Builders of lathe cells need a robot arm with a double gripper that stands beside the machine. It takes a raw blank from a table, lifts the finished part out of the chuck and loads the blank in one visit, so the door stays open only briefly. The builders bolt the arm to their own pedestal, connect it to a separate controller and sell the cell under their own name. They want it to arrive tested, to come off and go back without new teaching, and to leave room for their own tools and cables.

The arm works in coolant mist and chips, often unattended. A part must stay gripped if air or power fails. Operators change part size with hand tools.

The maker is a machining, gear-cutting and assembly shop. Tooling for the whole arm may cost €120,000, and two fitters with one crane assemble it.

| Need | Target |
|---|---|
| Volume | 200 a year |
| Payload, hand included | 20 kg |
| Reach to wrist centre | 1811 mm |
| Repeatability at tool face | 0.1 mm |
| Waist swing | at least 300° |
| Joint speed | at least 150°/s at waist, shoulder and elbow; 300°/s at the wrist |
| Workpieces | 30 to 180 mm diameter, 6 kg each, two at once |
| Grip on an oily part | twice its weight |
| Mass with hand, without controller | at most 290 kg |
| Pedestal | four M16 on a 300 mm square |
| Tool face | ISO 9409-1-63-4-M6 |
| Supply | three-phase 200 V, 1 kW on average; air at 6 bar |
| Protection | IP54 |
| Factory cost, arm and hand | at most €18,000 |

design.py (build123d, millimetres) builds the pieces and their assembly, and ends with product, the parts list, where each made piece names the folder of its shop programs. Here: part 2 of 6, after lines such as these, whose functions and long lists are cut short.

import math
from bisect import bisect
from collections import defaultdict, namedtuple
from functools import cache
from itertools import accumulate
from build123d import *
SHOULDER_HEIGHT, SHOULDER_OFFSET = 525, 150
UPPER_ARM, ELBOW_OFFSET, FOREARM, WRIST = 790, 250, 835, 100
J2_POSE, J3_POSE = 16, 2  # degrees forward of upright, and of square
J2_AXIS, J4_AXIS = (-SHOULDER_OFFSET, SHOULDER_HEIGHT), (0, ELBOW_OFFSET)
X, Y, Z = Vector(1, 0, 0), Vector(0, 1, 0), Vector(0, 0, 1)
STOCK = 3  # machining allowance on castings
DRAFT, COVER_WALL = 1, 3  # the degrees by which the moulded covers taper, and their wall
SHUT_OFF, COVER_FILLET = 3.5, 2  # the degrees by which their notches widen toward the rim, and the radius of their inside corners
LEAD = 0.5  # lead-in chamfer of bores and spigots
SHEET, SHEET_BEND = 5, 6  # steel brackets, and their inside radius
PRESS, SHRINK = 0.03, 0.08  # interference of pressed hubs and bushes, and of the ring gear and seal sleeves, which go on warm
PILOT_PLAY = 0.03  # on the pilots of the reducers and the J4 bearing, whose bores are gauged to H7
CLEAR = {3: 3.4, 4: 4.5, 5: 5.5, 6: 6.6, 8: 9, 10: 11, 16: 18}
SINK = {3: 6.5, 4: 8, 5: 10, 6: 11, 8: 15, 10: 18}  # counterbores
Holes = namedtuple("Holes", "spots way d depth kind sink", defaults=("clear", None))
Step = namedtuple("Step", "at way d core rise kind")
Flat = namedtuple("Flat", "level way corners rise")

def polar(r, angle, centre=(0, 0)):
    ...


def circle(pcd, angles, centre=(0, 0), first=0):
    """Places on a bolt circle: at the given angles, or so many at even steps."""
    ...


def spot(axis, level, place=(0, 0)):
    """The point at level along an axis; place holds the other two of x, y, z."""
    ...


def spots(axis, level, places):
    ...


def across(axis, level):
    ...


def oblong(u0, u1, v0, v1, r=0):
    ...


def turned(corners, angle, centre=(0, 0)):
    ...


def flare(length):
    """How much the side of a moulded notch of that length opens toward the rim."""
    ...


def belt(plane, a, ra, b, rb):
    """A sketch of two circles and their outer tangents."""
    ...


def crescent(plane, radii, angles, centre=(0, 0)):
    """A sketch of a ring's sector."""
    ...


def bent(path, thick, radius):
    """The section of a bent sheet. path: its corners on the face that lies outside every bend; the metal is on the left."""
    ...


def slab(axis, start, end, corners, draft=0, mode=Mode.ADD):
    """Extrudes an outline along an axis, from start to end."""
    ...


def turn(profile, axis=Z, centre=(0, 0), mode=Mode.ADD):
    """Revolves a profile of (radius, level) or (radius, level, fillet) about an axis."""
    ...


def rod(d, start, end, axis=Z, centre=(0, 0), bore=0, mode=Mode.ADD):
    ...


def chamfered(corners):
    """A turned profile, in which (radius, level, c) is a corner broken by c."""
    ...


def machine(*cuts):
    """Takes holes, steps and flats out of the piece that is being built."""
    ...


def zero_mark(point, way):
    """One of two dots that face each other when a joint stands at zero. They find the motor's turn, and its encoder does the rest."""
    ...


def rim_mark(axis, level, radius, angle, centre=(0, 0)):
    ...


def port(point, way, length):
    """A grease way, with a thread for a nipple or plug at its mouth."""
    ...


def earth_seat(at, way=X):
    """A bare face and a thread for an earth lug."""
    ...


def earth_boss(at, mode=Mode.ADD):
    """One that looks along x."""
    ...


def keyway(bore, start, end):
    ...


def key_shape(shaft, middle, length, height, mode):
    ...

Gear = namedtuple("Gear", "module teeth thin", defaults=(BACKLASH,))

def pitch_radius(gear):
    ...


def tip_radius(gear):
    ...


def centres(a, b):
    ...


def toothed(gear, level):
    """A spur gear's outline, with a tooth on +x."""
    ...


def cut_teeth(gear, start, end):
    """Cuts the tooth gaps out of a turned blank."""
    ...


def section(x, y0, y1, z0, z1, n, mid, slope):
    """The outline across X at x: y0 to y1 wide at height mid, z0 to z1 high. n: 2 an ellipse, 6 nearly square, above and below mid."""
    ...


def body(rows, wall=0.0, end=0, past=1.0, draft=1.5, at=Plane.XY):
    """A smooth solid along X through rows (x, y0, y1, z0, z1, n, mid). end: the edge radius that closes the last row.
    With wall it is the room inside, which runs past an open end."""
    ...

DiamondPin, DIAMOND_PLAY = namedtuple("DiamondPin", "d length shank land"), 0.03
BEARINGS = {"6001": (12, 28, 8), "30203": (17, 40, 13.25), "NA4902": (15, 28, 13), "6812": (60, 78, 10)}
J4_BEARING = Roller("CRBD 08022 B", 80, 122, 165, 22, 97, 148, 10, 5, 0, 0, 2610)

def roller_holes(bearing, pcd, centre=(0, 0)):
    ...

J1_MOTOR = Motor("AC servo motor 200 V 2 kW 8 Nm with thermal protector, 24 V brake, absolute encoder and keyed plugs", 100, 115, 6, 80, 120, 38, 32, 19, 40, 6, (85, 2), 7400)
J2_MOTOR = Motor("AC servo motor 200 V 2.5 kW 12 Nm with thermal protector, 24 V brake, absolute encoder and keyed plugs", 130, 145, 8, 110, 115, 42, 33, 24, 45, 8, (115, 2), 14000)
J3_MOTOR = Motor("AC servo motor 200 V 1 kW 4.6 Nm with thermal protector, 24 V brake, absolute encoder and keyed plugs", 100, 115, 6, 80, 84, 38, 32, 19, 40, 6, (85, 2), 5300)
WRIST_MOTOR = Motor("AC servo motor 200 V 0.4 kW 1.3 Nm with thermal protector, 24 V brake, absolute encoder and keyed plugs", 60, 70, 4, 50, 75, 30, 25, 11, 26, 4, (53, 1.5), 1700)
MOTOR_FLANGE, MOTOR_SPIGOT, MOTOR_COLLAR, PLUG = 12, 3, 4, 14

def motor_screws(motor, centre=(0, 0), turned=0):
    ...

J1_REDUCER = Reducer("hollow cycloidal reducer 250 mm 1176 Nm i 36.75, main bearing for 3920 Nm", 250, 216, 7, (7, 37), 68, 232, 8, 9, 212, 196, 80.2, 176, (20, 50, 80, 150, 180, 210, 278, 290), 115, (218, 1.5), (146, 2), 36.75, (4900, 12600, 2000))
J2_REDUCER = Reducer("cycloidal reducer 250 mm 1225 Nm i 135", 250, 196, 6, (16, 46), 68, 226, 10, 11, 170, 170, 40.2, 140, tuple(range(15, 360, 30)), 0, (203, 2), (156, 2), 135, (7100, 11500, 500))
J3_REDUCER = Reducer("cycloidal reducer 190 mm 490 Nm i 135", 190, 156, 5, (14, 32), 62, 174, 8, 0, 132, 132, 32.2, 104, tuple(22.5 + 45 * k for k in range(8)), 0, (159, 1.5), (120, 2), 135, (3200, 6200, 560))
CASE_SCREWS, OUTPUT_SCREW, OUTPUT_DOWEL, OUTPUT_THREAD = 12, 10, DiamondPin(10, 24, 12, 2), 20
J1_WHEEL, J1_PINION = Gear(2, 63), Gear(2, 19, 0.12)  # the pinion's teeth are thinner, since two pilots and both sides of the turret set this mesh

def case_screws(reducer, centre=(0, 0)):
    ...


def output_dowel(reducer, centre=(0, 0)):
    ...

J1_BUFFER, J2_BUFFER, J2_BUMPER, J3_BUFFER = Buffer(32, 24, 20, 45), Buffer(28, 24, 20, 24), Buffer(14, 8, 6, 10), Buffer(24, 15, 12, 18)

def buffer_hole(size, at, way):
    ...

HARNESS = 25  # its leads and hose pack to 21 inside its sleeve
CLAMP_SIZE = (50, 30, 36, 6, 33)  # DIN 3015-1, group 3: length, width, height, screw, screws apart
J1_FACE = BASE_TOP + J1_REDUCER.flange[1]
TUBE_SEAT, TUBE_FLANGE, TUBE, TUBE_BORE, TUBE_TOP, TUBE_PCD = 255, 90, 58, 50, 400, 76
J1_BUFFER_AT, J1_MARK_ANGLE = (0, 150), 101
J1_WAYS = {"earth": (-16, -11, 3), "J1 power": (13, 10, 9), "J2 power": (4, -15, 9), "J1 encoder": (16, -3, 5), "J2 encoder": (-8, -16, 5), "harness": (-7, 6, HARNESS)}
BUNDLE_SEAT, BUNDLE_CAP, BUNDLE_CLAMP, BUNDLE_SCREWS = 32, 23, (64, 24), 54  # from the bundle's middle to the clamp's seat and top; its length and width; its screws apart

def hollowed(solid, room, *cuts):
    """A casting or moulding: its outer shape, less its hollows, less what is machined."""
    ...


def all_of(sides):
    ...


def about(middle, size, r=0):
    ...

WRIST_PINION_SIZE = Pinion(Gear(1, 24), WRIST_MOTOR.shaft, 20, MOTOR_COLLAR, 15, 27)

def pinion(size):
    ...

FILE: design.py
@cache
def make_motor_pinion():
    return pinion(WRIST_PINION_SIZE)


# ================================================================ turret and J2
NECK, NECK_BOTTOM, DECK, GEAR_ROOM, GEAR_ROOM_TOP = 230, 335, 392, 138, 379
NECK_SEAM, NECK_SEAM_ANGLE = 3, -50  # a bead that the joint of the cores leaves up the neck
J1_MOTOR_ANGLE, J1_MOTOR_FACE, PINION_POCKET, PINION_FLOOR = -20, 404, 48, 347
J1_MOTOR_AT = polar(centres(J1_WHEEL, J1_PINION), J1_MOTOR_ANGLE)
J1_SEAL = (TUBE, 72, 8)
J2_FACE, J2_MOTOR_FACE, WALL_BACK = -98, -15, -32
WALL_FACE = J2_FACE + J2_REDUCER.flange[1]
J2_STOP, J2_PEG, J2_STOP_TIP = 24, polar(159, -27.5, J2_AXIS), -68  # the arm's buffer meets this peg going back
# Going forward, the dog on the arm's hub meets a bumper, which stands on the end of a block
J2_BLOCK_RADII, J2_BLOCK_ANGLES, J2_BLOCK_FACE = (127.5, 142), (52, 66), -69
J2_BUMPER_AT = spot(X, J2_BLOCK_FACE + J2_BUMPER.d / 2 + 0.5, polar(sum(J2_BLOCK_RADII) / 2, J2_BLOCK_ANGLES[0], J2_AXIS))
J2_BUMPER_HOLE = buffer_hole(J2_BUMPER, J2_BUMPER_AT, spot(X, 0, polar(1, J2_BLOCK_ANGLES[0] - 90)))
TOP_LUG, TOP_LUG_BACK = oblong(-178, -150, 640, 665, 2), -36  # it comes through a notch in the shroud's rim
J2_RIM, DRIVER_WAY = 2, oblong(-8, 10, -108, -66)  # a rim stiffens the reducer's seat, but for the way to the J1 output screws
# The wall stands in a cradle under the J2 motor, which a chin ties to the neck, and is stayed by a buttress each side of the cable way
# It tilts 0.9 mrad under 1000 Nm. With J1 and J2 both at their peak the cradle's corner bears 150 MPa, under half the iron's yield.
CRADLE_SPAN, CRADLE = (-190, -100), [(WALL_BACK - 2, DECK - 0.5), (70, DECK - 0.5), (70, 408, 6), (4, 437, 10), (WALL_BACK - 2, 437)]
CHIN_BOTTOM, CHIN = 362, [(WALL_FACE, -90), (WALL_FACE, -119, 6), (-20, -128, 60), (20, -128, 60), (70, -109, 6), (70, -80)]
BUTTRESSES = [
    ((-101, -66), [(WALL_BACK - 2, DECK - 2), (-8, DECK - 2), (-8, 456), (WALL_BACK - 2, 456)]),
    ((-66, -35), [(WALL_BACK - 2, DECK - 2), (4, DECK - 2), (4, 450, 30), (-8, 560, 30), (WALL_BACK - 2, 615)]),
    ((33, 47), [(WALL_BACK - 2, DECK - 2), (0, DECK - 2), (0, 410, 10), (WALL_BACK - 2, 466)])]
J1_DOG = [(-5, -150, 3), (5, -150, 3), (27, -110), (-27, -110)]  # meets the buffer just past each end of J1's range
SHROUD_EDGE, SHROUD_INNER_EDGE, SHROUD_GAP = 26, 22, 1.5
SHROUD_ROWS = [
    (-50, -284, 62, 384, 662, (2.7, 8), SHOULDER_HEIGHT),
    (30, -282, 60, 386, 659, (2.7, 8), SHOULDER_HEIGHT),
    (100, -279, 58, 387.5, 654, (2.8, 8), SHOULDER_HEIGHT),
    (140, -269, 56, 388.5, 648, (2.85, 7), SHOULDER_HEIGHT),
    (192, -247, 52, 391, 637, (2.9, 5), SHOULDER_HEIGHT),
]
SHROUD_CREASE, SHROUD_FACET = 577, 15  # above this level the end leans back by so many degrees
SHROUD_LAND, SHROUD_LAND_END = ((-284, 422), (-278.5, 404)), 35  # a raised strip along the lower front edge: its two edges at the rim, and where it ends
SHROUD_SCREW_X, SHROUD_PAD = -41, 24
SHROUD_SCREWS = [(Z, -112), (Y, 545), (Y, 440), (-Z, -190)]  # the side, and the place along it
# The harness arches from the clamp on the wall to the one on the stay, and leaves the shroud through a grommet, rising by so many degrees
HARNESS_BEND, CLAMP_LEVEL, SLOT_WIDTH, SLOT_SLOPE = 80, TUBE_TOP + 4 + BUNDLE_CLAMP[1] / 2, 36, 19
ARCH_FOOT = CLAMP_LEVEL + BUNDLE_CLAMP[1] / 2
SLOT_AT = polar(HARNESS_BEND, 90 + SLOT_SLOPE, (J1_WAYS["harness"][1] + HARNESS_BEND, ARCH_FOOT))
WALL_HOLES = Holes(spots(X, WALL_FACE, circle(BUNDLE_SCREWS, 2, (0, CLAMP_LEVEL))), -X, CLEAR[5], WALL_BACK - WALL_FACE)
TURRET_EARTH = Vector(WALL_BACK + 4, 12, 545)
# The harness is clamped on a stay behind the shroud, passes under all that the upper arm sweeps, and is clamped again on a tongue where its loop begins
HARNESS_X, STAY_BACK, TONGUE_CLAMP_AT = J1_WAYS["harness"][0], 183, (-195, -22)
STAY_PATH, STAY_SCREWS, TONGUE_SCREWS = [(68, DECK), (STAY_BACK, DECK), (STAY_BACK, CLAMP_LEVEL + 16)], [(HARNESS_X, y) for y in (78, 102)], [(x, TONGUE_CLAMP_AT[1]) for x in (-85, -104)]
HARNESS_TONGUE = oblong(TONGUE_CLAMP_AT[0] - 28, -74, TONGUE_CLAMP_AT[1] - 15, TONGUE_CLAMP_AT[1] + 15, 4)


@cache
def shroud_skin(wall=0):
    lean = spot(Y, 0, polar(1, SHROUD_FACET))
    with BuildPart() as skin:
        add(body(SHROUD_ROWS, wall, end=SHROUD_INNER_EDGE + wall if wall else SHROUD_EDGE, draft=0))
        split(bisect_by=Plane(Vector(SHROUD_ROWS[-1][0], 0, SHROUD_CREASE) - lean * wall, z_dir=lean), keep=Keep.BOTTOM)
        if wall:
            fillet(skin.faces().filter_by(Plane((0, 0, 0), z_dir=lean)).edges(), COVER_FILLET)
    return skin.part


def shroud_land(wall=0):
    (y0, z0), (y1, z1) = SHROUD_LAND
    slab(X, SHROUD_ROWS[0][0], SHROUD_LAND_END - wall, [(y0 + 1.3 * wall, z0 - wall), (y1 + 0.7 * wall, z1 + wall), (y1 + 14, z1 + 4 + wall), (y0 + 14, z0 + 4 - wall)], draft=DRAFT)


@cache
def shroud_lump():
    with BuildPart() as lump:
        add(shroud_skin())
        shroud_land()
    return lump.part


def on_shroud(side, place):
    """A point of the skin and its normal."""
    return shroud_skin().find_intersection_points(Axis(spot(side, 700 * sum(side), (SHROUD_SCREW_X, place)), -side))[0]


SHROUD_HOLES = [Holes([point], normal, CLEAR[5], COVER_WALL + 0.5) for point, normal in (on_shroud(*screw) for screw in SHROUD_SCREWS)]
OUTPUT_SEAT = 381
J1_OUTLET = Holes([Vector(44, 36, DECK - 2)], Z, 6, DECK - 2 - GEAR_ROOM_TOP, "tapped through", (12, 3))
J2_ROOM_FLOOR = J2_FACE + J2_REDUCER.length + 2
J2_OUTLET = Holes([spot(X, J2_MOTOR_FACE, polar(78, 180, J2_AXIS))], X, 6, J2_MOTOR_FACE - J2_ROOM_FLOOR, "tapped through", (14, STOCK + 1))
TURRET_CUTS = {
    "under": [
        Step(spot(Z, NECK_BOTTOM), -Z, NECK + 10, GEAR_ROOM - 4, STOCK + 1, "face"),
        Step(spot(Z, J1_FACE), -Z, J1_REDUCER.output + PILOT_PLAY, GEAR_ROOM - 4, J1_FACE - NECK_BOTTOM, "bore"),
        Step(spot(Z, GEAR_ROOM_TOP + J1_SEAL[2]), -Z, J1_SEAL[1], TUBE + 4, J1_SEAL[2], "bore"),
        Holes(spots(Z, J1_FACE, output_dowel(J1_REDUCER)), -Z, OUTPUT_DOWEL.d, 14, "reamed"),
    ],
    "top": [
        Flat(J1_MOTOR_FACE, Z, about(J1_MOTOR_AT, (J1_MOTOR.side + 10, J1_MOTOR.side + 10), 11), STOCK + 1),
        Step(spot(Z, J1_MOTOR_FACE - MOTOR_SPIGOT - 1, J1_MOTOR_AT), Z, J1_MOTOR.spigot, 0, MOTOR_SPIGOT + 1, "bore"),
        Step(spot(Z, PINION_FLOOR, J1_MOTOR_AT), Z, PINION_POCKET, 0, J1_MOTOR_FACE - MOTOR_SPIGOT - 1 - PINION_FLOOR, "pocket"),
        Holes(spots(Z, J1_MOTOR_FACE, motor_screws(J1_MOTOR, J1_MOTOR_AT)), Z, J1_MOTOR.screw, 10, "tapped"),
        J1_OUTLET,
        Holes(spots(Z, DECK, STAY_SCREWS + TONGUE_SCREWS), Z, 6, 13, "tapped"),
        Holes(spots(Z, OUTPUT_SEAT, circle(J1_REDUCER.output_pcd, J1_REDUCER.output_holes)), Z, CLEAR[OUTPUT_SCREW], OUTPUT_SEAT - J1_FACE, sink=(SINK[OUTPUT_SCREW], J1_MOTOR_FACE - OUTPUT_SEAT)),
    ],
    "arm side": [
        Step(spot(X, WALL_FACE, J2_AXIS), -X, J2_REDUCER.outside + 4, J2_REDUCER.pilot - 10, STOCK + 1, "face"),
        Step(spot(X, J2_ROOM_FLOOR, J2_AXIS), -X, J2_REDUCER.pilot + PILOT_PLAY, J2_MOTOR.spigot - 2 * STOCK, J2_REDUCER.length + 2 - J2_REDUCER.flange[1], "bore"),
        Holes(spots(X, WALL_FACE, case_screws(J2_REDUCER, J2_AXIS)), -X, J2_REDUCER.case_screw, 18, "tapped"),
        WALL_HOLES,
    ],
    "motor side": [
        Flat(J2_MOTOR_FACE, X, about(J2_AXIS, (J2_MOTOR.side + 4, J2_MOTOR.side + 4), 10.5), STOCK + 1),
        Step(spot(X, J2_ROOM_FLOOR, J2_AXIS), X, J2_MOTOR.spigot, J2_MOTOR.spigot - 2 * STOCK, J2_MOTOR_FACE - J2_ROOM_FLOOR, "bore"),
        Holes(spots(X, J2_MOTOR_FACE, motor_screws(J2_MOTOR, J2_AXIS)), X, J2_MOTOR.screw, J2_MOTOR_FACE - J2_ROOM_FLOOR, "tapped through"),
        *earth_seat(TURRET_EARTH),
        J2_OUTLET,
    ],
    "rim": [Holes([holes.spots[0] - holes.way * (COVER_WALL - 0.5)], holes.way, 5, 11, "tapped") for holes in SHROUD_HOLES],
    "jig": [J2_BUMPER_HOLE, rim_mark(Z, CHIN_BOTTOM, NECK / 2 - 0.5, J1_MARK_ANGLE), zero_mark(spot(X, WALL_FACE, polar(136, 0, J2_AXIS)), -X)],
}


def shroud_pads():
    """The bosses on the rim of the turret's wall, which follow the shroud's inside."""
    with BuildPart() as pads:
        for holes, (side, v) in zip(SHROUD_HOLES, SHROUD_SCREWS):
            level = holes.spots[0].dot(side) * sum(side)
            slab(side * sum(side), level - 12 * sum(side), level + 3 * sum(side), oblong(SHROUD_ROWS[0][0] + 1, WALL_BACK, v - SHROUD_PAD / 2, v + SHROUD_PAD / 2))
        add(shroud_skin(COVER_WALL), mode=Mode.INTERSECT)
    return pads.part


@cache
def turret_solid():
    _, y0, y1, z0, z1, n, mid = SHROUD_ROWS[0]
    gap, (u, v) = COVER_WALL + SHROUD_GAP, J1_MOTOR_AT
    with BuildPart() as turret:
        turn([(0, NECK_BOTTOM - STOCK), (NECK / 2 - 1, NECK_BOTTOM - STOCK), (NECK / 2, DECK, 3), (0, DECK)])
        rod(NECK_SEAM, NECK_BOTTOM - STOCK, GEAR_ROOM_TOP, Z, polar(NECK / 2 - 0.75, NECK_SEAM_ANGLE))
        extrude(Face(section(WALL_FACE, y0 + gap, y1 - gap, z0 + gap, z1 - gap, n, mid, 0)), WALL_BACK - WALL_FACE, dir=X)
        add(shroud_pads())
        turn([(0, WALL_FACE - STOCK), (J2_REDUCER.outside / 2 + 1, WALL_FACE - STOCK), (J2_REDUCER.outside / 2 + 1.5, WALL_FACE + 1), (124, WALL_BACK + 1), (121, J2_RIM, 6), (96, J2_RIM, 4), (93, J2_MOTOR_FACE + STOCK), (0, J2_MOTOR_FACE + STOCK)], X, J2_AXIS)
        slab(Z, DECK, 660, DRIVER_WAY, mode=Mode.SUBTRACT)
        for span, corners in [(CRADLE_SPAN, CRADLE), *BUTTRESSES]:
            slab(Y, *span, corners)
        slab(Z, DECK, CHIN_BOTTOM, CHIN)
        slab(Z, DECK - 4, J1_MOTOR_FACE + STOCK, oblong(u - 53, u + 53, v - 53, v + 53, 10), draft=2)
        slab(Z, DECK, CHIN_BOTTOM + 1, J1_DOG)
        earth_boss(TURRET_EARTH)
        rod(J2_STOP, WALL_FACE + 1, J2_STOP_TIP, X, J2_PEG)
        extrude(crescent(across(X, J2_BLOCK_FACE), J2_BLOCK_RADII, J2_BLOCK_ANGLES, J2_AXIS), WALL_FACE + 1 - J2_BLOCK_FACE, dir=X)
        slab(X, WALL_FACE, TOP_LUG_BACK, TOP_LUG)
    return turret.part


@cache
def turret_room():
    pilot, floor = J2_REDUCER.pilot / 2 - STOCK, J2_ROOM_FLOOR - STOCK
    with BuildPart() as room:
        turn([(0, NECK_BOTTOM - 10), (GEAR_ROOM / 2 + 1, NECK_BOTTOM - 10), (GEAR_ROOM / 2, GEAR_ROOM_TOP, 2), (TUBE / 2 + 2, GEAR_ROOM_TOP), (TUBE / 2 + 2, J1_MOTOR_FACE + 10), (0, J1_MOTOR_FACE + 10)])
        turn([(0, WALL_FACE - 10), (pilot, WALL_FACE - 10), (pilot, floor), (J2_MOTOR.spigot / 2 - STOCK, floor), (J2_MOTOR.spigot / 2 - STOCK, 0), (0, 0)], X, J2_AXIS)
    return room.part


def make_turret():
    return hollowed(turret_solid(), turret_room(), *all_of(TURRET_CUTS))


def harness_slot(start, lap=0):
    level, half, taper = SLOT_AT[1], SLOT_WIDTH / 2 + lap, flare(HARNESS_X + SLOT_WIDTH / 2 - start)
    return [(start, level - half - taper), (HARNESS_X + half, level - half, half - 1), (HARNESS_X + half, level + half, half - 1), (start, level + half + taper)]


@cache
def shroud_notches():
    """Those for the turret's neck and chin with the J1 motor, for its lug, and for the harness."""
    r, floor, (left, *_), (right, *_) = NECK / 2 + SHROUD_GAP, SHROUD_ROWS[0][3] - 20, *TOP_LUG[:2]
    with BuildPart() as under:
        slab(Z, floor, DECK + SHROUD_GAP + 2, [(-60, -154 - flare(72)), (12, -154, 8), (76, -112, 20), (r, -60), (-60, -60)])
        slab(Z, floor, J1_MOTOR_FACE + 10, [(-60, -85 - flare(195)), (135, -85, 12), (135, 30, 12), (90, 42), (-60, 42 + flare(150))])
    with BuildPart() as lug:
        slab(Z, 645, 670, [(-60, left - 2 - flare(26)), (TOP_LUG_BACK + 2, left - 2, 3), (TOP_LUG_BACK + 2, right + 2, 3), (-60, right + 2 + flare(26))])
    with BuildPart() as harness:
        slab(Y, 20, 70, harness_slot(-60))
    return under.part, lug.part, harness.part


@cache
def shroud_room():
    with BuildPart() as room:
        add(shroud_skin(COVER_WALL))
        shroud_land(COVER_WALL)
        add(shroud_notches())
    return room.part


@cache
def make_shroud():
    return hollowed(shroud_lump(), shroud_room(), *[holes._replace(spots=[holes.spots[0] + holes.way / 4], depth=COVER_WALL + 1) for holes in SHROUD_HOLES])


SLOT_MIDDLE, SLOT_WAY = spot(X, HARNESS_X, SLOT_AT), spot(X, 0, polar(1, SLOT_SLOPE))


def make_shroud_grommet():
    """A split rubber block that is grooved for the wall, and fills the slot as far as the turret."""
    with BuildPart() as grommet:
        slab(Y, SLOT_MIDDLE.Y - 5, SLOT_MIDDLE.Y + 4, harness_slot(WALL_BACK + 1, 2))
        add(make_shroud(), mode=Mode.SUBTRACT)
        machine(Holes([SLOT_MIDDLE + SLOT_WAY * 15], SLOT_WAY, HARNESS, 30))
    return grommet.part


STAY_HOLES = [Holes(spots(Z, DECK + SHEET, STAY_SCREWS), Z, CLEAR[6], SHEET), Holes(spots(Y, STAY_BACK, circle(CLAMP_SIZE[4], 2, (HARNESS_X, CLAMP_LEVEL))), Y, CLAMP_SIZE[3], SHEET, "tapped through")]
TONGUE_HOLES = [Holes(spots(Z, DECK + SHEET, TONGUE_SCREWS), Z, CLEAR[6], SHEET), Holes(spots(Z, DECK + SHEET, circle(CLAMP_SIZE[4], 2, TONGUE_CLAMP_AT)), Z, CLAMP_SIZE[3], SHEET, "tapped through")]


def make_harness_stay():
    with BuildPart() as stay:
        slab(X, HARNESS_X - CLAMP_SIZE[0] / 2, HARNESS_X + CLAMP_SIZE[0] / 2, bent(STAY_PATH, SHEET, SHEET_BEND))
        machine(*STAY_HOLES)
    return stay.part


def make_harness_tongue():
    with BuildPart() as tongue:
        slab(Z, DECK, DECK + SHEET, HARNESS_TONGUE)
        machine(*TONGUE_HOLES)
    return tongue.part


# ================================================================ upper arm
# Rows: along the arm, front, back, inner face and outer face (both toward -x), fullness, parting.
ARM_PARTING, ARM_WALL = 100, 14
ARM_PLANE = Plane((0, 0, 0), x_dir=Z, z_dir=-X)
ARM_ROWS = [(z, front, back, inner, outer, (3.5, 5), ARM_PARTING) for z, front, back, inner, outer in [
    (50, -110, 110, 86, 132), (120, -101, 94, 85, 149), (185, -90, 82, 77, 155), (256, -82, 77, 68, 154), (362, -73, 73, 58, 144),
    (460, -66, 71, 56, 132), (560, -63, 70, 56, 125), (640, -63, 72, 58, 124), (700, -67, 75, 61, 124), (785, -76, 78, 64, 122)]]
ARM_POCKET, ARM_POCKETS = 66, [(5, 254), (7, 453), (5, 637)]
ARM_BOSS, ARM_BOSS_FACE, ARM_BOSSES = 26, -46, [(44, 301), (44, 361), (44, 531), (44, 591)]
ARM_BUFFER_AT, ARM_BUFFER_FACE = (16, 158), -78
J3_FACE, J3_AXIS = -74, (0, UPPER_ARM)
J3_STOP_RADIUS, J3_BUFFER_ANGLE, J3_BUFFER_FACE = 115, 303, -60
J3_BUFFER_AT = polar(J3_STOP_RADIUS, J3_BUFFER_ANGLE, J3_AXIS)
# centre, reducer, diameter, inner face, floor of the nose's recess, its diameter, output face, seat of the screws, outer face, its cap
Hub = namedtuple("Hub", "centre reducer d inner floor recess face seat outer cap")
HUBS = [Hub((0, 0), J2_REDUCER, 256, -84, -94, 200, J2_FACE, -118, -136, 194), Hub(J3_AXIS, J3_REDUCER, 172, -60, -71, 196, J3_FACE, -94, -122, 156)]
HUB_WASHER = (10.5, 20, 2)  # hardened: 30 kN a screw presses the casting with 140 MPa
CAP_THICK, CAP_LAP, CAP_SCREWS, HUB_BORE = 6, 13, 8, 44
ARM_LUG, ARM_LUG_ANGLE, ARM_LUG_FACE = (116, 142, 50), 214, -114
J2_DOG_RADII, J2_DOG_ANGLES, J2_DOG_TIP = (127.5, 140), (192, 247.5), -55  # it reaches from the lug over the reducer
GAUGE_HOLE = Holes([spot(X, ARM_LUG_FACE, polar(132, ARM_LUG_ANGLE))], -X, 5, 10, "tapped")  # a screw guards this thread for the mastering gauge
ARM_PAD, ARM_PAD_FACE = oblong(-65, -26, 686, 720, 5), -58  # under the elbow's hub
CLAMP_AT = [(-146, 38, 400), (-130, 44, 600)]  # harness clamps on the outer face


def hub_turn(hub):
    """J2's reducer stands square to the turret and J3's to the elbow, so their outputs lie turned in the arm."""
    return -J2_POSE if hub.reducer is J2_REDUCER else J3_POSE


def hub_screws(hub):
    places = circle(hub.reducer.output_pcd, [a + hub_turn(hub) for a in hub.reducer.output_holes], hub.centre)
    return Holes(spots(X, hub.seat, places), -X, CLEAR[OUTPUT_SCREW], hub.face - hub.seat)


def hub_dowel(hub):
    return spot(X, hub.face, polar(hub.reducer.output_pcd / 2, hub.reducer.dowel + hub_turn(hub), hub.centre))


ARM_CUTS = {
    "inner": [
        *[cut for hub in HUBS for cut in (
            Step(spot(X, hub.inner, hub.centre), X, hub.reducer.outside + (4 if hub is HUBS[0] else 16), hub.recess - 10, STOCK + 1, "face"),
            Step(spot(X, hub.floor, hub.centre), X, hub.recess, hub.reducer.output - 10, hub.inner - hub.floor, "pocket"),
            Step(spot(X, hub.face, hub.centre), X, hub.reducer.output + PILOT_PLAY, HUB_BORE, hub.floor - hub.face, "bore"),
            Holes([hub_dowel(hub)], X, OUTPUT_DOWEL.d, 14, "reamed"))],
        *[Step(spot(X, ARM_BOSS_FACE, at), X, ARM_BOSS + 6, 0, STOCK + 1, "face") for at in ARM_BOSSES],
        Step(spot(X, ARM_BUFFER_FACE, ARM_BUFFER_AT), X, J2_BUFFER.d + 4, 0, 16, "pocket"),
        Step(spot(X, J3_BUFFER_FACE, J3_BUFFER_AT), X, J3_BUFFER.d + 12, 0, STOCK + 1, "face"),
        Holes(spots(X, ARM_BOSS_FACE, ARM_BOSSES), X, 6, 12, "tapped"),
        buffer_hole(J3_BUFFER, spot(X, J3_BUFFER_FACE, J3_BUFFER_AT), X),
    ],
    "outer": [
        *[cut for hub in HUBS for cut in (
            Step(spot(X, hub.outer, hub.centre), -X, hub.cap + 4, hub.cap - 3 * CAP_LAP, 12, "pocket"),
            Step(spot(X, hub.seat, hub.centre), -X, hub.cap - 2 * CAP_LAP - 4, HUB_BORE, STOCK + 3, "pocket"),
            hub_screws(hub),
            Holes(spots(X, hub.outer, circle(hub.cap - CAP_LAP, CAP_SCREWS, hub.centre, 180 / CAP_SCREWS)), -X, 4, 10, "tapped"))],
        *[Flat(x, -X, oblong(y - 34, y + 34, z - 20, z + 20, 11), STOCK + 1) for x, y, z in CLAMP_AT],
        Holes([point for x, *at in CLAMP_AT for point in spots(X, x, circle(CLAMP_SIZE[4], 2, at))], -X, CLAMP_SIZE[3], 14, "tapped"),
    ],
    "jig": [GAUGE_HOLE, buffer_hole(J2_BUFFER, spot(X, ARM_BUFFER_FACE, ARM_BUFFER_AT), X), *[rim_mark(X, hub.floor - 4, hub.d / 2 - 0.5, 0, hub.centre) for hub in HUBS]],
}

@cache
def arm_room():
    """The hollow of the beam, with the three openings that carry its core."""
    with BuildPart() as room:
        add(body(ARM_ROWS[1:-1], ARM_WALL, past=-4, at=ARM_PLANE))
        rod(2 * J2_BUFFER.stud, ARM_BUFFER_FACE, ARM_BUFFER_FACE - J2_BUFFER.length - 15, X, ARM_BUFFER_AT, mode=Mode.SUBTRACT)
        rod(26, J3_BUFFER_FACE, -ARM_PARTING - 20, X, J3_BUFFER_AT, mode=Mode.SUBTRACT)
        for at in ARM_POCKETS:
            rod(ARM_POCKET, -ARM_PARTING, -30, X, at)
    return room.part


@cache
def arm_solid():
    """The upper arm's casting, before its core is taken out."""
    with BuildPart() as arm:
        add(body(ARM_ROWS, at=ARM_PLANE))
        for hub in HUBS:
            r, outer = hub.d / 2, hub.outer
            turn([(0, hub.inner + STOCK), (r - 1.5, hub.inner + STOCK), (r, -ARM_PARTING - 2), (r - 2, -ARM_PARTING - 14, 10), (hub.cap / 2 + 1, outer - STOCK), (0, outer - STOCK)], X, hub.centre)
        inside, outside, wide = ARM_LUG
        lug = turned(oblong(inside, outside, -wide / 2, wide / 2, 4), ARM_LUG_ANGLE)
        for face in (HUBS[0].inner - 1, ARM_LUG_FACE):
            slab(X, -ARM_PARTING, face, lug, draft=2)
        (near, far), (a, b), root = J2_DOG_RADII, J2_DOG_ANGLES, HUBS[0].inner - 1
        dog = lambda x, r, draft: crescent(across(X, x), (r, far - draft), (a + draft / 2, b - draft / 2))
        loft([dog(ARM_LUG_FACE + 4, inside, -0.1), dog(-ARM_PARTING, inside, -0.5), dog(root, inside, 0)], ruled=True)
        loft([dog(root, near, 0), dog(J2_DOG_TIP, near + 0.8, 0.8)], ruled=True)
        slab(X, -ARM_PARTING, ARM_PAD_FACE, ARM_PAD, draft=2)
        for at in ARM_BOSSES:
            turn([(0, -90), (ARM_BOSS / 2 + 1.5, -90), (ARM_BOSS / 2, ARM_BOSS_FACE + STOCK), (0, ARM_BOSS_FACE + STOCK)], X, at)
        turn([(0, -95), (23, -95), (21, ARM_BUFFER_FACE + 7, 2), (0, ARM_BUFFER_FACE + 7)], X, ARM_BUFFER_AT)
        turn([(0, -ARM_PARTING - 4), (16, -ARM_PARTING - 4), (17, -ARM_PARTING), (15.5, J3_BUFFER_FACE + STOCK), (0, J3_BUFFER_FACE + STOCK)], X, J3_BUFFER_AT)
        for x, y, z in CLAMP_AT:
            slab(X, -ARM_PARTING - 3, x - STOCK, oblong(y - 28, y + 28, z - 16, z + 16, 12), draft=2)
        for hub in HUBS:
            pilot, recess = hub.reducer.output / 2 - STOCK, hub.recess / 2 - STOCK
            turn([(0, hub.inner + 10), (recess + 0.5, hub.inner + 10), (recess, hub.floor + STOCK), (pilot, hub.floor + STOCK), (pilot - 1, hub.face + STOCK - 0.5), (HUB_BORE / 2, hub.face + STOCK - 0.5),
                  (HUB_BORE / 2, hub.seat - STOCK), (hub.cap / 2 - CAP_LAP - 1, hub.seat - STOCK), (hub.cap / 2 - CAP_LAP, hub.outer - 16), (0, hub.outer - 16)], X, hub.centre, Mode.SUBTRACT)
    return arm.part


def make_upper_arm():
    return hollowed(arm_solid(), arm_room(), *all_of(ARM_CUTS))


CAP_GREASE = Holes([spot(Z, CAP_THICK)], Z, 6, CAP_THICK, "tapped through")  # the grease goes through the reducer and out on the motor's side


def cap_holes(hub):
    return Holes(spots(Z, CAP_THICK, circle(hub.cap - CAP_LAP, CAP_SCREWS, first=180 / CAP_SCREWS)), Z, CLEAR[4], CAP_THICK)


def hub_cap(hub):
    with BuildPart() as cap:
        rod(hub.cap, 0, CAP_THICK)
        machine(cap_holes(hub), CAP_GREASE)
    return cap.part


def make_shoulder_cap():
    return hub_cap(HUBS[0])


def make_elbow_cap():
    return hub_cap(HUBS[1])


# ================================================================ elbow, J3 and J4
J3_SEAT, J3_MOTOR_FACE, J3_BOSS, J3_FLOOR = J3_FACE + J3_REDUCER.flange[1], 50, 196, 38
NECK_LEFT, NECK_RIB = 66, 12
NECK_SIDE = [(-245, 140, 3), (-243, 71, 30), (-223, 44, 30), (-92, -70, 8), (-56, -78), (0, 0), (-50, 60), (-50, 190), (-212, 190), (-212, 140)]
GUIDE_TOP, GUIDE_BOTTOM, GUIDE_BACK = 112, -54, -62
J4_FRONT, J4_SEAT, J4_MOTOR_FACE, GEAR_FLOOR, GEAR_FACE, COVER_BACK = -218, -200, -112, -100, -44, -25
J4_BARREL, J4_WING, J4_PASSAGE, PAD_TOP, PAD_HALF = 110, 56, 120, 378, 42
# Three spur stages in one line from the motor to the ring gear, 65.2:1
RING_GEAR, SLOW_PINION, SLOW_WHEEL, FAST_PINION, FAST_WHEEL = Gear(1.5, 96), Gear(1.5, 17), Gear(1.25, 62), Gear(1.25, 17), Gear(1, 76)
TRAIN_ANGLE, J4_MOTOR_TURN = -35, -10
TRAIN = list(accumulate([centres(RING_GEAR, SLOW_PINION), centres(SLOW_WHEEL, FAST_PINION), centres(FAST_WHEEL, WRIST_PINION_SIZE.gear)]))
SLOW_AT, FAST_AT, J4_MOTOR_AT = (polar(r, TRAIN_ANGLE, J4_AXIS) for r in TRAIN)
FAST_PLANE, MIDDLE_PLANE, SLOW_PLANE = (-97, -85), (-82, -68), (-65, -47)
COUNTER_BEARING, TAIL_BEARING = BEARINGS["6001"], BEARINGS["6812"]
GEAR_SCREWS = [*circle(198, (40, 90, 140, 190, 240), J4_AXIS), *[polar(side * 62, TRAIN_ANGLE + 90, FAST_AT) for side in (-1, 1)], polar(47.5, TRAIN_ANGLE, J4_MOTOR_AT)]
# A round pin beside the J4 shaft places the cover, and a diamond pin beside the motor clocks it
GEAR_DOWELS, GEAR_PIN = [polar(99, 165, J4_AXIS), polar(49, TRAIN_ANGLE + 60, J4_MOTOR_AT)], DiamondPin(6, 16, 10, 1.5)
GEAR_PIN_TURN = math.degrees(math.atan2(GEAR_DOWELS[1][1] - GEAR_DOWELS[0][1], GEAR_DOWELS[1][0] - GEAR_DOWELS[0][0]))
MOTOR_COVER_SCREWS = circle(134, (55, -20, -100), J4_MOTOR_AT)
J3_COVER, J3_COVER_END = (80, 58, 22), 211  # half width, half height, corner
J3_COVER_SCREWS = [(-40, 67), (30, 67), (89, -14)]
SIDE_PLATE_SCREWS = [(-127, 24), (-128, -7), (-103, -2), (-104, -36)]
BRACKET_SCREWS, BRACKET_SIDE = [(-17, -228), (-17, -206)], -17
PAD_HOLES = [(x, y) for x in (-24, 24) for y in (-125, -75)]  # for equipment
COVER_BED = [(102, 88), (102, 140), (152, 267), (270, 267), (270, 0), (186, 0)]  # where the faceted cover slides in
J3_DOG_ANGLES, J3_DOG_RADII, J3_DOG_FACE = (105, 201), (102, 123), -55  # a crescent whose two ends meet the buffer
J3_OUTLET = Vector(NECK_LEFT, -4, 65)

ELBOW_CUTS = {
    "front": [
        Step(spot(Y, J4_FRONT, J4_AXIS), -Y, 202, J4_BEARING.outside - 10, STOCK + 1, "face"),
        Step(spot(Y, J4_SEAT, J4_AXIS), -Y, J4_BEARING.outside + PILOT_PLAY, J4_PASSAGE, J4_SEAT - J4_FRONT, "bore"),
        Step(spot(Y, J4_SEAT + 2, J4_AXIS), -Y, 134, J4_PASSAGE, 2, "pocket"),
        Holes(spots(Y, J4_SEAT, roller_holes(J4_BEARING, J4_BEARING.outer_pcd, J4_AXIS)), -Y, J4_BEARING.screw, 14, "tapped"),
        Step(spot(Y, J4_MOTOR_FACE, J4_MOTOR_AT), -Y, 84, 40, STOCK + 1, "face"),
    ],
    "back": [
        Flat(GEAR_FACE, Y, [(-122, 372, 60), (-122, 128, 60), (60, 112, 20), (120, 76, 20), (220, 76, 40), (220, 190, 40), (90, 390, 20), (-50, 390, 20)], STOCK + 1),
        *[cut for at in (SLOW_AT, FAST_AT) for cut in (
            Step(spot(Y, GEAR_FLOOR, at), Y, COUNTER_BEARING[1] + 8, 0, STOCK, "pocket"),
            Step(spot(Y, GEAR_FLOOR - COUNTER_BEARING[2], at), Y, COUNTER_BEARING[1], 0, COUNTER_BEARING[2], "bore"),
            Step(spot(Y, GEAR_FLOOR - COUNTER_BEARING[2] - 1, at), Y, COUNTER_BEARING[1] - 4, 0, 1, "pocket"))],
        Step(spot(Y, J4_MOTOR_FACE, J4_MOTOR_AT), Y, WRIST_MOTOR.spigot, WRIST_MOTOR.spigot - 2 * STOCK, GEAR_FLOOR - J4_MOTOR_FACE, "bore"),
        Holes(spots(Y, GEAR_FACE, GEAR_SCREWS), Y, 5, 14, "tapped"),
        Holes(spots(Y, GEAR_FACE, GEAR_DOWELS), Y, GEAR_PIN.d, GEAR_PIN.shank, "reamed"),
    ],
    "arm side": [
        Step(spot(X, J3_SEAT), -X, J3_BOSS + 6, J3_REDUCER.pilot - 10, STOCK + 1, "face"),
        Step(spot(X, J3_FACE + J3_REDUCER.length + 2), -X, J3_REDUCER.pilot + PILOT_PLAY, J3_REDUCER.pilot - 2 * STOCK, J3_REDUCER.length + 2 - J3_REDUCER.flange[1], "bore"),
        Holes(spots(X, J3_SEAT, case_screws(J3_REDUCER)), -X, J3_REDUCER.case_screw, 20, "tapped"),
    ],
    "motor side": [
        Flat(J3_MOTOR_FACE, X, oblong(-56, 56, -54, 54, 11), NECK_LEFT - J3_MOTOR_FACE + 1),
        Step(spot(X, J3_FLOOR), X, J3_MOTOR.spigot, J3_MOTOR.spigot - 2 * STOCK, J3_MOTOR_FACE - J3_FLOOR, "bore"),
        Holes(spots(X, J3_MOTOR_FACE, motor_screws(J3_MOTOR)), X, J3_MOTOR.screw, 15, "tapped"),
    ],
    "top": [Flat(PAD_TOP, Z, oblong(-62, 62, -170, -25, 11), STOCK + 1), Holes(spots(Z, PAD_TOP, PAD_HOLES), Z, 6, 12, "tapped")],
    "jig": [
        Holes(spots(Y, J4_MOTOR_FACE + 10, MOTOR_COVER_SCREWS), Y, CLEAR[4], 10),
        Holes(spots(X, NECK_LEFT, J3_COVER_SCREWS), X, 4, 10, "tapped"),
        Holes(spots(X, NECK_LEFT, SIDE_PLATE_SCREWS), X, 5, NECK_RIB, "tapped through"),
        Holes(spots(Z, GUIDE_TOP, BRACKET_SCREWS), -Z, 5, 10, "tapped"),
        Holes(spots(Y, J4_MOTOR_FACE, motor_screws(WRIST_MOTOR, J4_MOTOR_AT, J4_MOTOR_TURN)), -Y, WRIST_MOTOR.screw, GEAR_FLOOR - J4_MOTOR_FACE, "tapped through"),
        rim_mark(X, J3_SEAT + 6, J3_BOSS / 2, 0),
        *port(J3_OUTLET, X, NECK_LEFT),
    ],
}


@cache
def elbow_rooms():
    """The J4 barrel and gear case, and the J3 boss: what the inner cores form."""
    with BuildPart() as j4:
        turn([(0, J4_FRONT - 10), (J4_BEARING.outside / 2 - STOCK, J4_FRONT - 10), (J4_BEARING.outside / 2 - STOCK, J4_SEAT - STOCK), (J4_PASSAGE / 2, J4_SEAT - STOCK), (J4_PASSAGE / 2, GEAR_FLOOR + 5), (0, GEAR_FLOOR + 5)], Y, J4_AXIS)
        extrude(belt(across(Y, -180), J4_AXIS, 91, (70, 172), 24), 66, dir=Y)
        extrude(belt(across(Y, GEAR_FLOOR), J4_AXIS, J4_BARREL - 22, J4_MOTOR_AT, 40), GEAR_FACE + 10 - GEAR_FLOOR, dir=Y)
        rod(WRIST_MOTOR.spigot - 2 * STOCK, J4_MOTOR_FACE - 10, GEAR_FLOOR + 1, Y, J4_MOTOR_AT)
        for at in (SLOW_AT, FAST_AT):
            rod(COUNTER_BEARING[1] + 6, GEAR_FLOOR - 1, GEAR_FLOOR + 2, Y, at, mode=Mode.SUBTRACT)
    with BuildPart() as j3:
        bore = J3_REDUCER.pilot / 2 - STOCK
        turn([(0, J3_SEAT - 10), (bore, J3_SEAT - 10), (bore, -7, 4), (J3_MOTOR.spigot / 2 + 2, 24), (J3_MOTOR.spigot / 2 + 2, J3_FLOOR), (J3_MOTOR.spigot / 2 - STOCK, J3_FLOOR), (J3_MOTOR.spigot / 2 - STOCK, J3_MOTOR_FACE + STOCK + 1), (0, J3_MOTOR_FACE + STOCK + 1)], X)
        slab(X, J3_MOTOR_FACE + STOCK, NECK_LEFT + 10, oblong(-53, 53, -51, 51, 10))
    return j4.part, j3.part


@cache
def elbow_solid():
    with BuildPart() as elbow:
        loft([belt(across(Y, y), J4_AXIS, r, at, small) for y, r, at, small in (
            (J4_FRONT + 3, 92, (98, 172), 46), (-206, 101, (106, 165), 66), (-175, 106, (114, 160), 72), (J4_MOTOR_FACE, J4_BARREL - 1, (126, 158), 70))])
        slab(Y, J4_FRONT - 10, J4_MOTOR_FACE + 1, COVER_BED, mode=Mode.SUBTRACT)
        extrude(belt(across(Y, J4_MOTOR_FACE), J4_AXIS, J4_BARREL, J4_MOTOR_AT, J4_WING), GEAR_FACE + STOCK - J4_MOTOR_FACE, dir=Y)
        turn([(0, J4_FRONT - STOCK), (97, J4_FRONT - STOCK), (98, -204), (0, -204)], Y, J4_AXIS)
        rod(80, J4_MOTOR_FACE - STOCK, J4_MOTOR_FACE + 1, Y, J4_MOTOR_AT)
        for at in MOTOR_COVER_SCREWS:
            extrude(belt(across(Y, J4_MOTOR_FACE), at, 7, [(a + b) / 2 for a, b in zip(at, J4_MOTOR_AT)], 14), 10, dir=Y)
        with BuildPart(mode=Mode.PRIVATE) as pad:  # equipment pad on top
            slab(Y, -205, GEAR_FACE + STOCK, [(-74, 322), (74, 322), (PAD_HALF - 5, PAD_TOP + STOCK), (5 - PAD_HALF, PAD_TOP + STOCK)])
            slab(X, -80, 80, [(-204, 320), (0, 320), (0, PAD_TOP + 4), (-134, PAD_TOP + 4), (-204, 345)], mode=Mode.INTERSECT)
        add(pad.part)
        with BuildPart(mode=Mode.PRIVATE) as neck:  # the channel that guides tool cables under the forearm
            slab(X, J3_SEAT, NECK_LEFT, NECK_SIDE)
            slab(X, J3_SEAT + NECK_RIB, NECK_LEFT - NECK_RIB, [(-260, GUIDE_TOP), (GUIDE_BACK, GUIDE_TOP, 10), (GUIDE_BACK, GUIDE_BOTTOM), (-260, GUIDE_BOTTOM)], mode=Mode.SUBTRACT)
        add(neck.part)
        turn([(0, J3_SEAT - STOCK), (J3_BOSS / 2, J3_SEAT - STOCK), (J3_BOSS / 2, -8, 10), (57, 34), (0, 34)], X)
        slab(X, -14, NECK_LEFT, [(-70, -J3_COVER[1]), (J3_COVER[0], -J3_COVER[1], 22), (98, -24, 14), (98, 0, 14), (70, 78, 20), (-70, 78)])
        extrude(crescent(across(X, J3_DOG_FACE), J3_DOG_RADII, J3_DOG_ANGLES), J3_SEAT + NECK_RIB - 1 - J3_DOG_FACE, dir=X)
    return elbow.part


def make_elbow_housing():
    return hollowed(elbow_solid(), elbow_rooms(), *all_of(ELBOW_CUTS))


SHAFT_BORE, SHAFT_FLANGE, SHAFT_TUBE, RING_SEAT, SHAFT_SPIGOT = 50, 112, 70, 64, 6  # the hollow J4 shaft
J4_SHAFT_PROFILE = chamfered([
    (SHAFT_BORE / 2, J4_SEAT - SHAFT_SPIGOT, 1.5), (J4_BEARING.bore / 2, J4_SEAT - SHAFT_SPIGOT, LEAD), (J4_BEARING.bore / 2, J4_SEAT), (SHAFT_FLANGE / 2, J4_SEAT, LEAD),
    (SHAFT_FLANGE / 2, J4_SEAT + 10, LEAD), (SHAFT_TUBE / 2, J4_SEAT + 10), (SHAFT_TUBE / 2, SLOW_PLANE[0], 0.3), (RING_SEAT / 2 + SHRINK / 2, SLOW_PLANE[0]), (RING_SEAT / 2 + SHRINK / 2, GEAR_FACE, LEAD),
    (TAIL_BEARING[0] / 2, GEAR_FACE), (TAIL_BEARING[0] / 2, COVER_BACK - 1, LEAD), (SHAFT_BORE / 2, COVER_BACK - 1, 1.5)])
J4_SHAFT_HOLES = Holes(spots(Z, J4_SEAT + 10, [polar(J4_BEARING.inner_pcd / 2, 18 + TRAIN_ANGLE + 36 * k) for k in range(J4_BEARING.count)]), Z, CLEAR[5], 10)
RING_KEY = (RING_SEAT, sum(SLOW_PLANE) / 2, 15)  # shaft, middle, length


def keyseat(key):
    key_shape(*key, key[0] / 2, Mode.SUBTRACT)


def make_j4_shaft():
    with BuildPart() as shaft:
        turn(J4_SHAFT_PROFILE)
        keyseat(RING_KEY)
        machine(J4_SHAFT_HOLES)
    return shaft.part


def wheel_profile(gear, bore, plane):
    return chamfered([(bore / 2, plane[0], LEAD), (tip_radius(gear), plane[0]), (tip_radius(gear), plane[1]), (bore / 2, plane[1], LEAD)])


def wheel(gear, bore, plane, *holes):
    with BuildPart() as blank:
        extrude(toothed(gear, plane[0]), plane[1] - plane[0], dir=Z)
        turn([(0, plane[0]), (bore / 2 + LEAD, plane[0]), (bore / 2, plane[0] + LEAD), (bore / 2, plane[1] - LEAD), (bore / 2 + LEAD, plane[1]), (0, plane[1])], mode=Mode.SUBTRACT)
        keyway(bore, *plane)
        machine(*holes)
    return blank.part


# The forearm's screws are reached, and a puller grips, through these holes.
RING_GEAR_HOLES = Holes([spot(Z, SLOW_PLANE[1], (point.X, point.Y)) for point in J4_SHAFT_HOLES.spots], Z, SINK[5] + 2, SLOW_PLANE[1] - SLOW_PLANE[0])
SLOW_SEAT, FAST_SEAT = 17, 15
RING_WHEEL_SIZE, SLOW_WHEEL_SIZE, FAST_WHEEL_SIZE = (RING_GEAR, RING_SEAT, SLOW_PLANE), (SLOW_WHEEL, SLOW_SEAT, MIDDLE_PLANE), (FAST_WHEEL, FAST_SEAT, FAST_PLANE)
SLOW_KEY, FAST_KEY = (SLOW_SEAT, sum(MIDDLE_PLANE) / 2, 10), (FAST_SEAT, sum(FAST_PLANE) / 2, 10)


def countershaft_profile(gear, plane, seat, seat_plane):
    journal, width, collar = COUNTER_BEARING[0] / 2, COUNTER_BEARING[2], math.floor(2 * pitch_radius(gear) - 2.5 * gear.module) / 2
    front = [(7.5, GEAR_FLOOR, 0.3), (7.5, seat_plane[0] - 1), (seat / 2 + PRESS / 2, seat_plane[0] - 1, LEAD)] if seat > 15 else [(seat / 2 + PRESS / 2, GEAR_FLOOR, LEAD)]
    return chamfered([(0, GEAR_FLOOR - width), (journal, GEAR_FLOOR - width, LEAD), (journal, GEAR_FLOOR), *front, (seat / 2 + PRESS / 2, seat_plane[1]), (collar, seat_plane[1]), (collar, plane[0]),
                      (tip_radius(gear), plane[0]), (tip_radius(gear), plane[1]), (7.5, plane[1]), (7.5, GEAR_FACE, 0.3), (journal, GEAR_FACE), (journal, GEAR_FACE + width, LEAD), (0, GEAR_FACE + width)])


SLOW_SHAFT_SIZE, FAST_SHAFT_SIZE = (SLOW_PINION, SLOW_PLANE, SLOW_SEAT, MIDDLE_PLANE), (FAST_PINION, MIDDLE_PLANE, FAST_SEAT, FAST_PLANE)
# The slow shaft's upper bearing reaches over the ring gear and goes on last: a screw in this thread draws it on, so no force passes the lower bearing
SLOW_DRAW_HOLE = Holes([Vector(0, 0, GEAR_FACE + COUNTER_BEARING[2])], Z, 5, 10, "tapped")


def countershaft(size, key, *holes):
    with BuildPart() as shaft:
        turn(countershaft_profile(*size))
        machine(*holes)
        cut_teeth(size[0], *size[1])
        keyseat(key)
    return shaft.part


def make_ring_gear():
    return wheel(*RING_WHEEL_SIZE, RING_GEAR_HOLES)


def make_slow_wheel():
    return wheel(*SLOW_WHEEL_SIZE)


def make_fast_wheel():
    return wheel(*FAST_WHEEL_SIZE)


def make_slow_countershaft():
    return countershaft(SLOW_SHAFT_SIZE, SLOW_KEY, SLOW_DRAW_HOLE)


def make_fast_countershaft():
    return countershaft(FAST_SHAFT_SIZE, FAST_KEY)


CARRIER_SCREWS, EARTH_STUD = [(-22, 195), (-22, 305), (45, 178), (55, 300)], (5, 172)
# The harness is clamped on the gear cover before it enters the valve box, in the sector that the upper arm never sweeps
HARNESS_ENTRY, ENTRY_CLAMP_X = (8, 290), -60
CLAMP_SPACER = (CLEAR[6], 14, HARNESS_ENTRY[0] - CLAMP_SIZE[2] / 2 - COVER_BACK)
ENTRY_CLAMP_HOLES = Holes(spots(Y, COVER_BACK, circle(CLAMP_SIZE[4], 2, (ENTRY_CLAMP_X, HARNESS_ENTRY[1]), 90)), Y, CLAMP_SIZE[3], 12, "tapped")
# Two ears on the valve box's far wall draw it onto its gasket, as far as their spacers let them
BOX_EARS, EAR_WIDTH, EAR_SPACER = [(-51, z) for z in (180, 250)], 16, (CLEAR[4], 8, 5)
EAR_THREADS = Holes(spots(Y, COVER_BACK, BOX_EARS), Y, 4, 10, "tapped")
TAIL_FLOOR, TAIL_SEAL = GEAR_FACE + TAIL_BEARING[2] + 0.6, (TAIL_BEARING[0], 72, 8)  # the tail bearing floats in the cover
COUNTER_FLOAT = 0.4  # end play of each countershaft, behind its bearing in the cover
GEAR_COVER_CUTS = {
    "inner": [
        Step(spot(Y, TAIL_FLOOR, J4_AXIS), -Y, TAIL_BEARING[1] + 0.02, 0, TAIL_FLOOR - GEAR_FACE, "bore"),
        *[cut for at in (SLOW_AT, FAST_AT) for cut in (
            Step(spot(Y, GEAR_FACE + COUNTER_BEARING[2] + COUNTER_FLOAT, at), -Y, COUNTER_BEARING[1], 0, COUNTER_BEARING[2] + COUNTER_FLOAT, "bore"),
            Step(spot(Y, GEAR_FACE + COUNTER_BEARING[2] + COUNTER_FLOAT + 1, at), -Y, COUNTER_BEARING[1] - 4, 0, 1, "pocket"))],
        Holes(spots(Y, GEAR_FACE, GEAR_DOWELS), -Y, 6.03, 8, "reamed"),
    ],
    "outer": [
        Holes(spots(Y, COVER_BACK - 6, GEAR_SCREWS), Y, CLEAR[5], COVER_BACK - 6 - GEAR_FACE, sink=(SINK[5], 6)),
        Step(spot(Y, TAIL_FLOOR, J4_AXIS), Y, TAIL_SEAL[1], 0, COVER_BACK - TAIL_FLOOR, "bore"),
        Holes(spots(Y, COVER_BACK, [*CARRIER_SCREWS, EARTH_STUD]), Y, 5, 11, "tapped"),
        ENTRY_CLAMP_HOLES,
        EAR_THREADS,
        Holes(spots(Y, COVER_BACK, [polar(78, 180, J4_AXIS), polar(25, TRAIN_ANGLE, J4_MOTOR_AT)]), Y, 6, COVER_BACK - GEAR_FACE, "tapped through"),
    ],
}


def make_gear_cover():
    with BuildPart() as cover:
        extrude(belt(across(Y, GEAR_FACE), J4_AXIS, J4_BARREL - 2, J4_MOTOR_AT, J4_WING - 1), COVER_BACK - GEAR_FACE, dir=Y)
        machine(*all_of(GEAR_COVER_CUTS))
    return cover.part


SEAL_RING, SEAL_RING_FRONT, J4_SEAL, J4_JOURNAL = 194, -238, (115, 130, 12), 110
BEARING_FRONT = J4_SEAT - J4_BEARING.width
SEAL_RING_PROFILE = chamfered([
    (J4_SEAL[1] / 2, SEAL_RING_FRONT, LEAD), (85, SEAL_RING_FRONT, 1.5), (85, SEAL_RING_FRONT + 6), (SEAL_RING / 2, SEAL_RING_FRONT + 6, 2.5), (SEAL_RING / 2, J4_FRONT - 0.3, LEAD),
    (J4_BEARING.outside / 2 + 0.02, J4_FRONT - 0.3, LEAD), (J4_BEARING.outside / 2 + 0.02, BEARING_FRONT), (J4_SEAL[1] / 2 + 1, BEARING_FRONT), (J4_SEAL[1] / 2 + 1, BEARING_FRONT - 1),
    (J4_SEAL[1] / 2 - 3, BEARING_FRONT - 1), (J4_SEAL[1] / 2 - 3, SEAL_RING_FRONT + J4_SEAL[2]), (J4_SEAL[1] / 2, SEAL_RING_FRONT + J4_SEAL[2])])
SEAL_RING_HOLES = Holes(spots(Z, SEAL_RING_FRONT + 5.5, roller_holes(J4_BEARING, J4_BEARING.outer_pcd)), -Z, CLEAR[5], BEARING_FRONT - SEAL_RING_FRONT - 5.5, sink=(SINK[5], 5.5))
SEAL_RING_MARK = zero_mark(spot(Z, SEAL_RING_FRONT, polar(J4_BEARING.outer_pcd / 2, 180)), -Z)


def make_seal_ring():
    with BuildPart() as ring:
        turn(SEAL_RING_PROFILE)
        machine(SEAL_RING_HOLES, SEAL_RING_MARK)
    return ring.part


# The J4 motor's cover: each facet by its bearing from +x, its elevation and its distance from the middle.
FACET_WALL, FACET_MIDDLE, FACET_BOSS = 4, Vector(160, -170, 150), (14, 16)
FACETS = [(-20, 15, 74), (-1.5, 0, 86), (-75, 11, 83), (-118, 10, 83), (-100, -40, 93), (-70, -63, 106), (-3, -27, 92), (-92, 73, 95), (-2, 52, 102), (-20, -78, 86),
          (181, 0, 55.5), (181.5, 21.5, 47.5), (182, -46.3, 82)]
# The plugged leads pass through the motor's window and slide from there into a slot, which a split grommet fills
J4_LEAD_HOLE, LEAD_SLOT, LEAD_GROMMET = (176, 82), 16, 22  # the slot's end and width, and how far the grommet reaches up it
J4_LEADS = {"J4 power": (3, 6), "J4 encoder": (-3.5, 4)}  # their places across the slot, and how thick
J4_COVER_CUTS = [Flat(J4_MOTOR_FACE, Y, oblong(90, 260, 40, 270, 11), STOCK + 1), Holes(spots(Y, J4_MOTOR_FACE, MOTOR_COVER_SCREWS), Y, 4, 10, "tapped")]


@cache
def faceted(inset=0):
    with BuildPart() as lump:
        slab(Y, J4_MOTOR_FACE + (STOCK if not inset else -inset), -320, oblong(0, 320, 0, 320))
        for bearing, elevation, distance in FACETS:
            way = Vector(*polar(math.cos(math.radians(elevation)), bearing), math.sin(math.radians(elevation)))
            split(bisect_by=Plane(FACET_MIDDLE + way * (distance - inset), z_dir=way), keep=Keep.BOTTOM)
    return lump.part


def lead_slot(length, lap=0):
    (x, z), half = J4_LEAD_HOLE, LEAD_SLOT / 2 + lap
    return [(x - half, z - half, half - 0.5), (x + half, z - half, half - 0.5), (x + half, z + length), (x - half, z + length)]


def j4_cover_windows(reach):
    """The openings for the motor and its leads, through the back and so much further."""
    span, half = (J4_MOTOR_FACE + reach, J4_MOTOR_FACE - FACET_WALL - 1), WRIST_MOTOR.side / 2 + 2.5
    with BuildPart() as windows:
        slab(Y, *span, turned(oblong(-half, half + PLUG, -half, half, 6), J4_MOTOR_TURN, J4_MOTOR_AT))
        slab(Y, *span, lead_slot(2 * LEAD_GROMMET))
    return windows.part


@cache
def j4_cover_room():
    with BuildPart() as room:
        add(faceted(FACET_WALL))
        for at in MOTOR_COVER_SCREWS:
            rod(FACET_BOSS[0], J4_MOTOR_FACE, J4_MOTOR_FACE - FACET_BOSS[1], Y, at, mode=Mode.SUBTRACT)
        add(j4_cover_windows(STOCK + 1))
    return room.part


def make_j4_motor_cover():
    return hollowed(faceted(), j4_cover_room(), *J4_COVER_CUTS)


def make_lead_grommet():
    """Its outer collar ends short of the elbow's casting, which covers the rest of the slot."""
    (x, z), inside = J4_LEAD_HOLE, J4_MOTOR_FACE - FACET_WALL
    with BuildPart() as grommet:
        slab(Y, inside, J4_MOTOR_FACE, lead_slot(LEAD_GROMMET))
        slab(Y, inside - 1.5, inside, lead_slot(LEAD_GROMMET, 1.5))
        slab(Y, J4_MOTOR_FACE, J4_MOTOR_FACE + 1.5, lead_slot(LEAD_SLOT / 2, 1.5))
        machine(*[Holes([Vector(x + u, J4_MOTOR_FACE + 1.5, z)], Y, d, FACET_WALL + 3) for u, d in J4_LEADS.values()])
    return grommet.part


J3_COVER_HOLES = Holes(spots(X, NECK_LEFT + COVER_WALL, J3_COVER_SCREWS), X, CLEAR[4], COVER_WALL)
J3_NOTCH, J3_NOTCH_LENGTH = (55, 74), 30


@cache
def j3_cover_lump(inset=0):
    wide, high, corner = (size - inset for size in J3_COVER)
    with BuildPart() as lump:
        slab(X, NECK_LEFT, J3_COVER_END - inset, oblong(-wide, wide, -high, high, corner), draft=DRAFT)
        fillet(lump.edges().group_by(Axis.X)[-1], 8 - inset)
        for u, v in J3_COVER_SCREWS * (not inset):
            extrude(belt(across(X, NECK_LEFT), (u, v), 7, (u * 0.8, v * 0.7), 11), COVER_WALL, dir=X)
    return lump.part
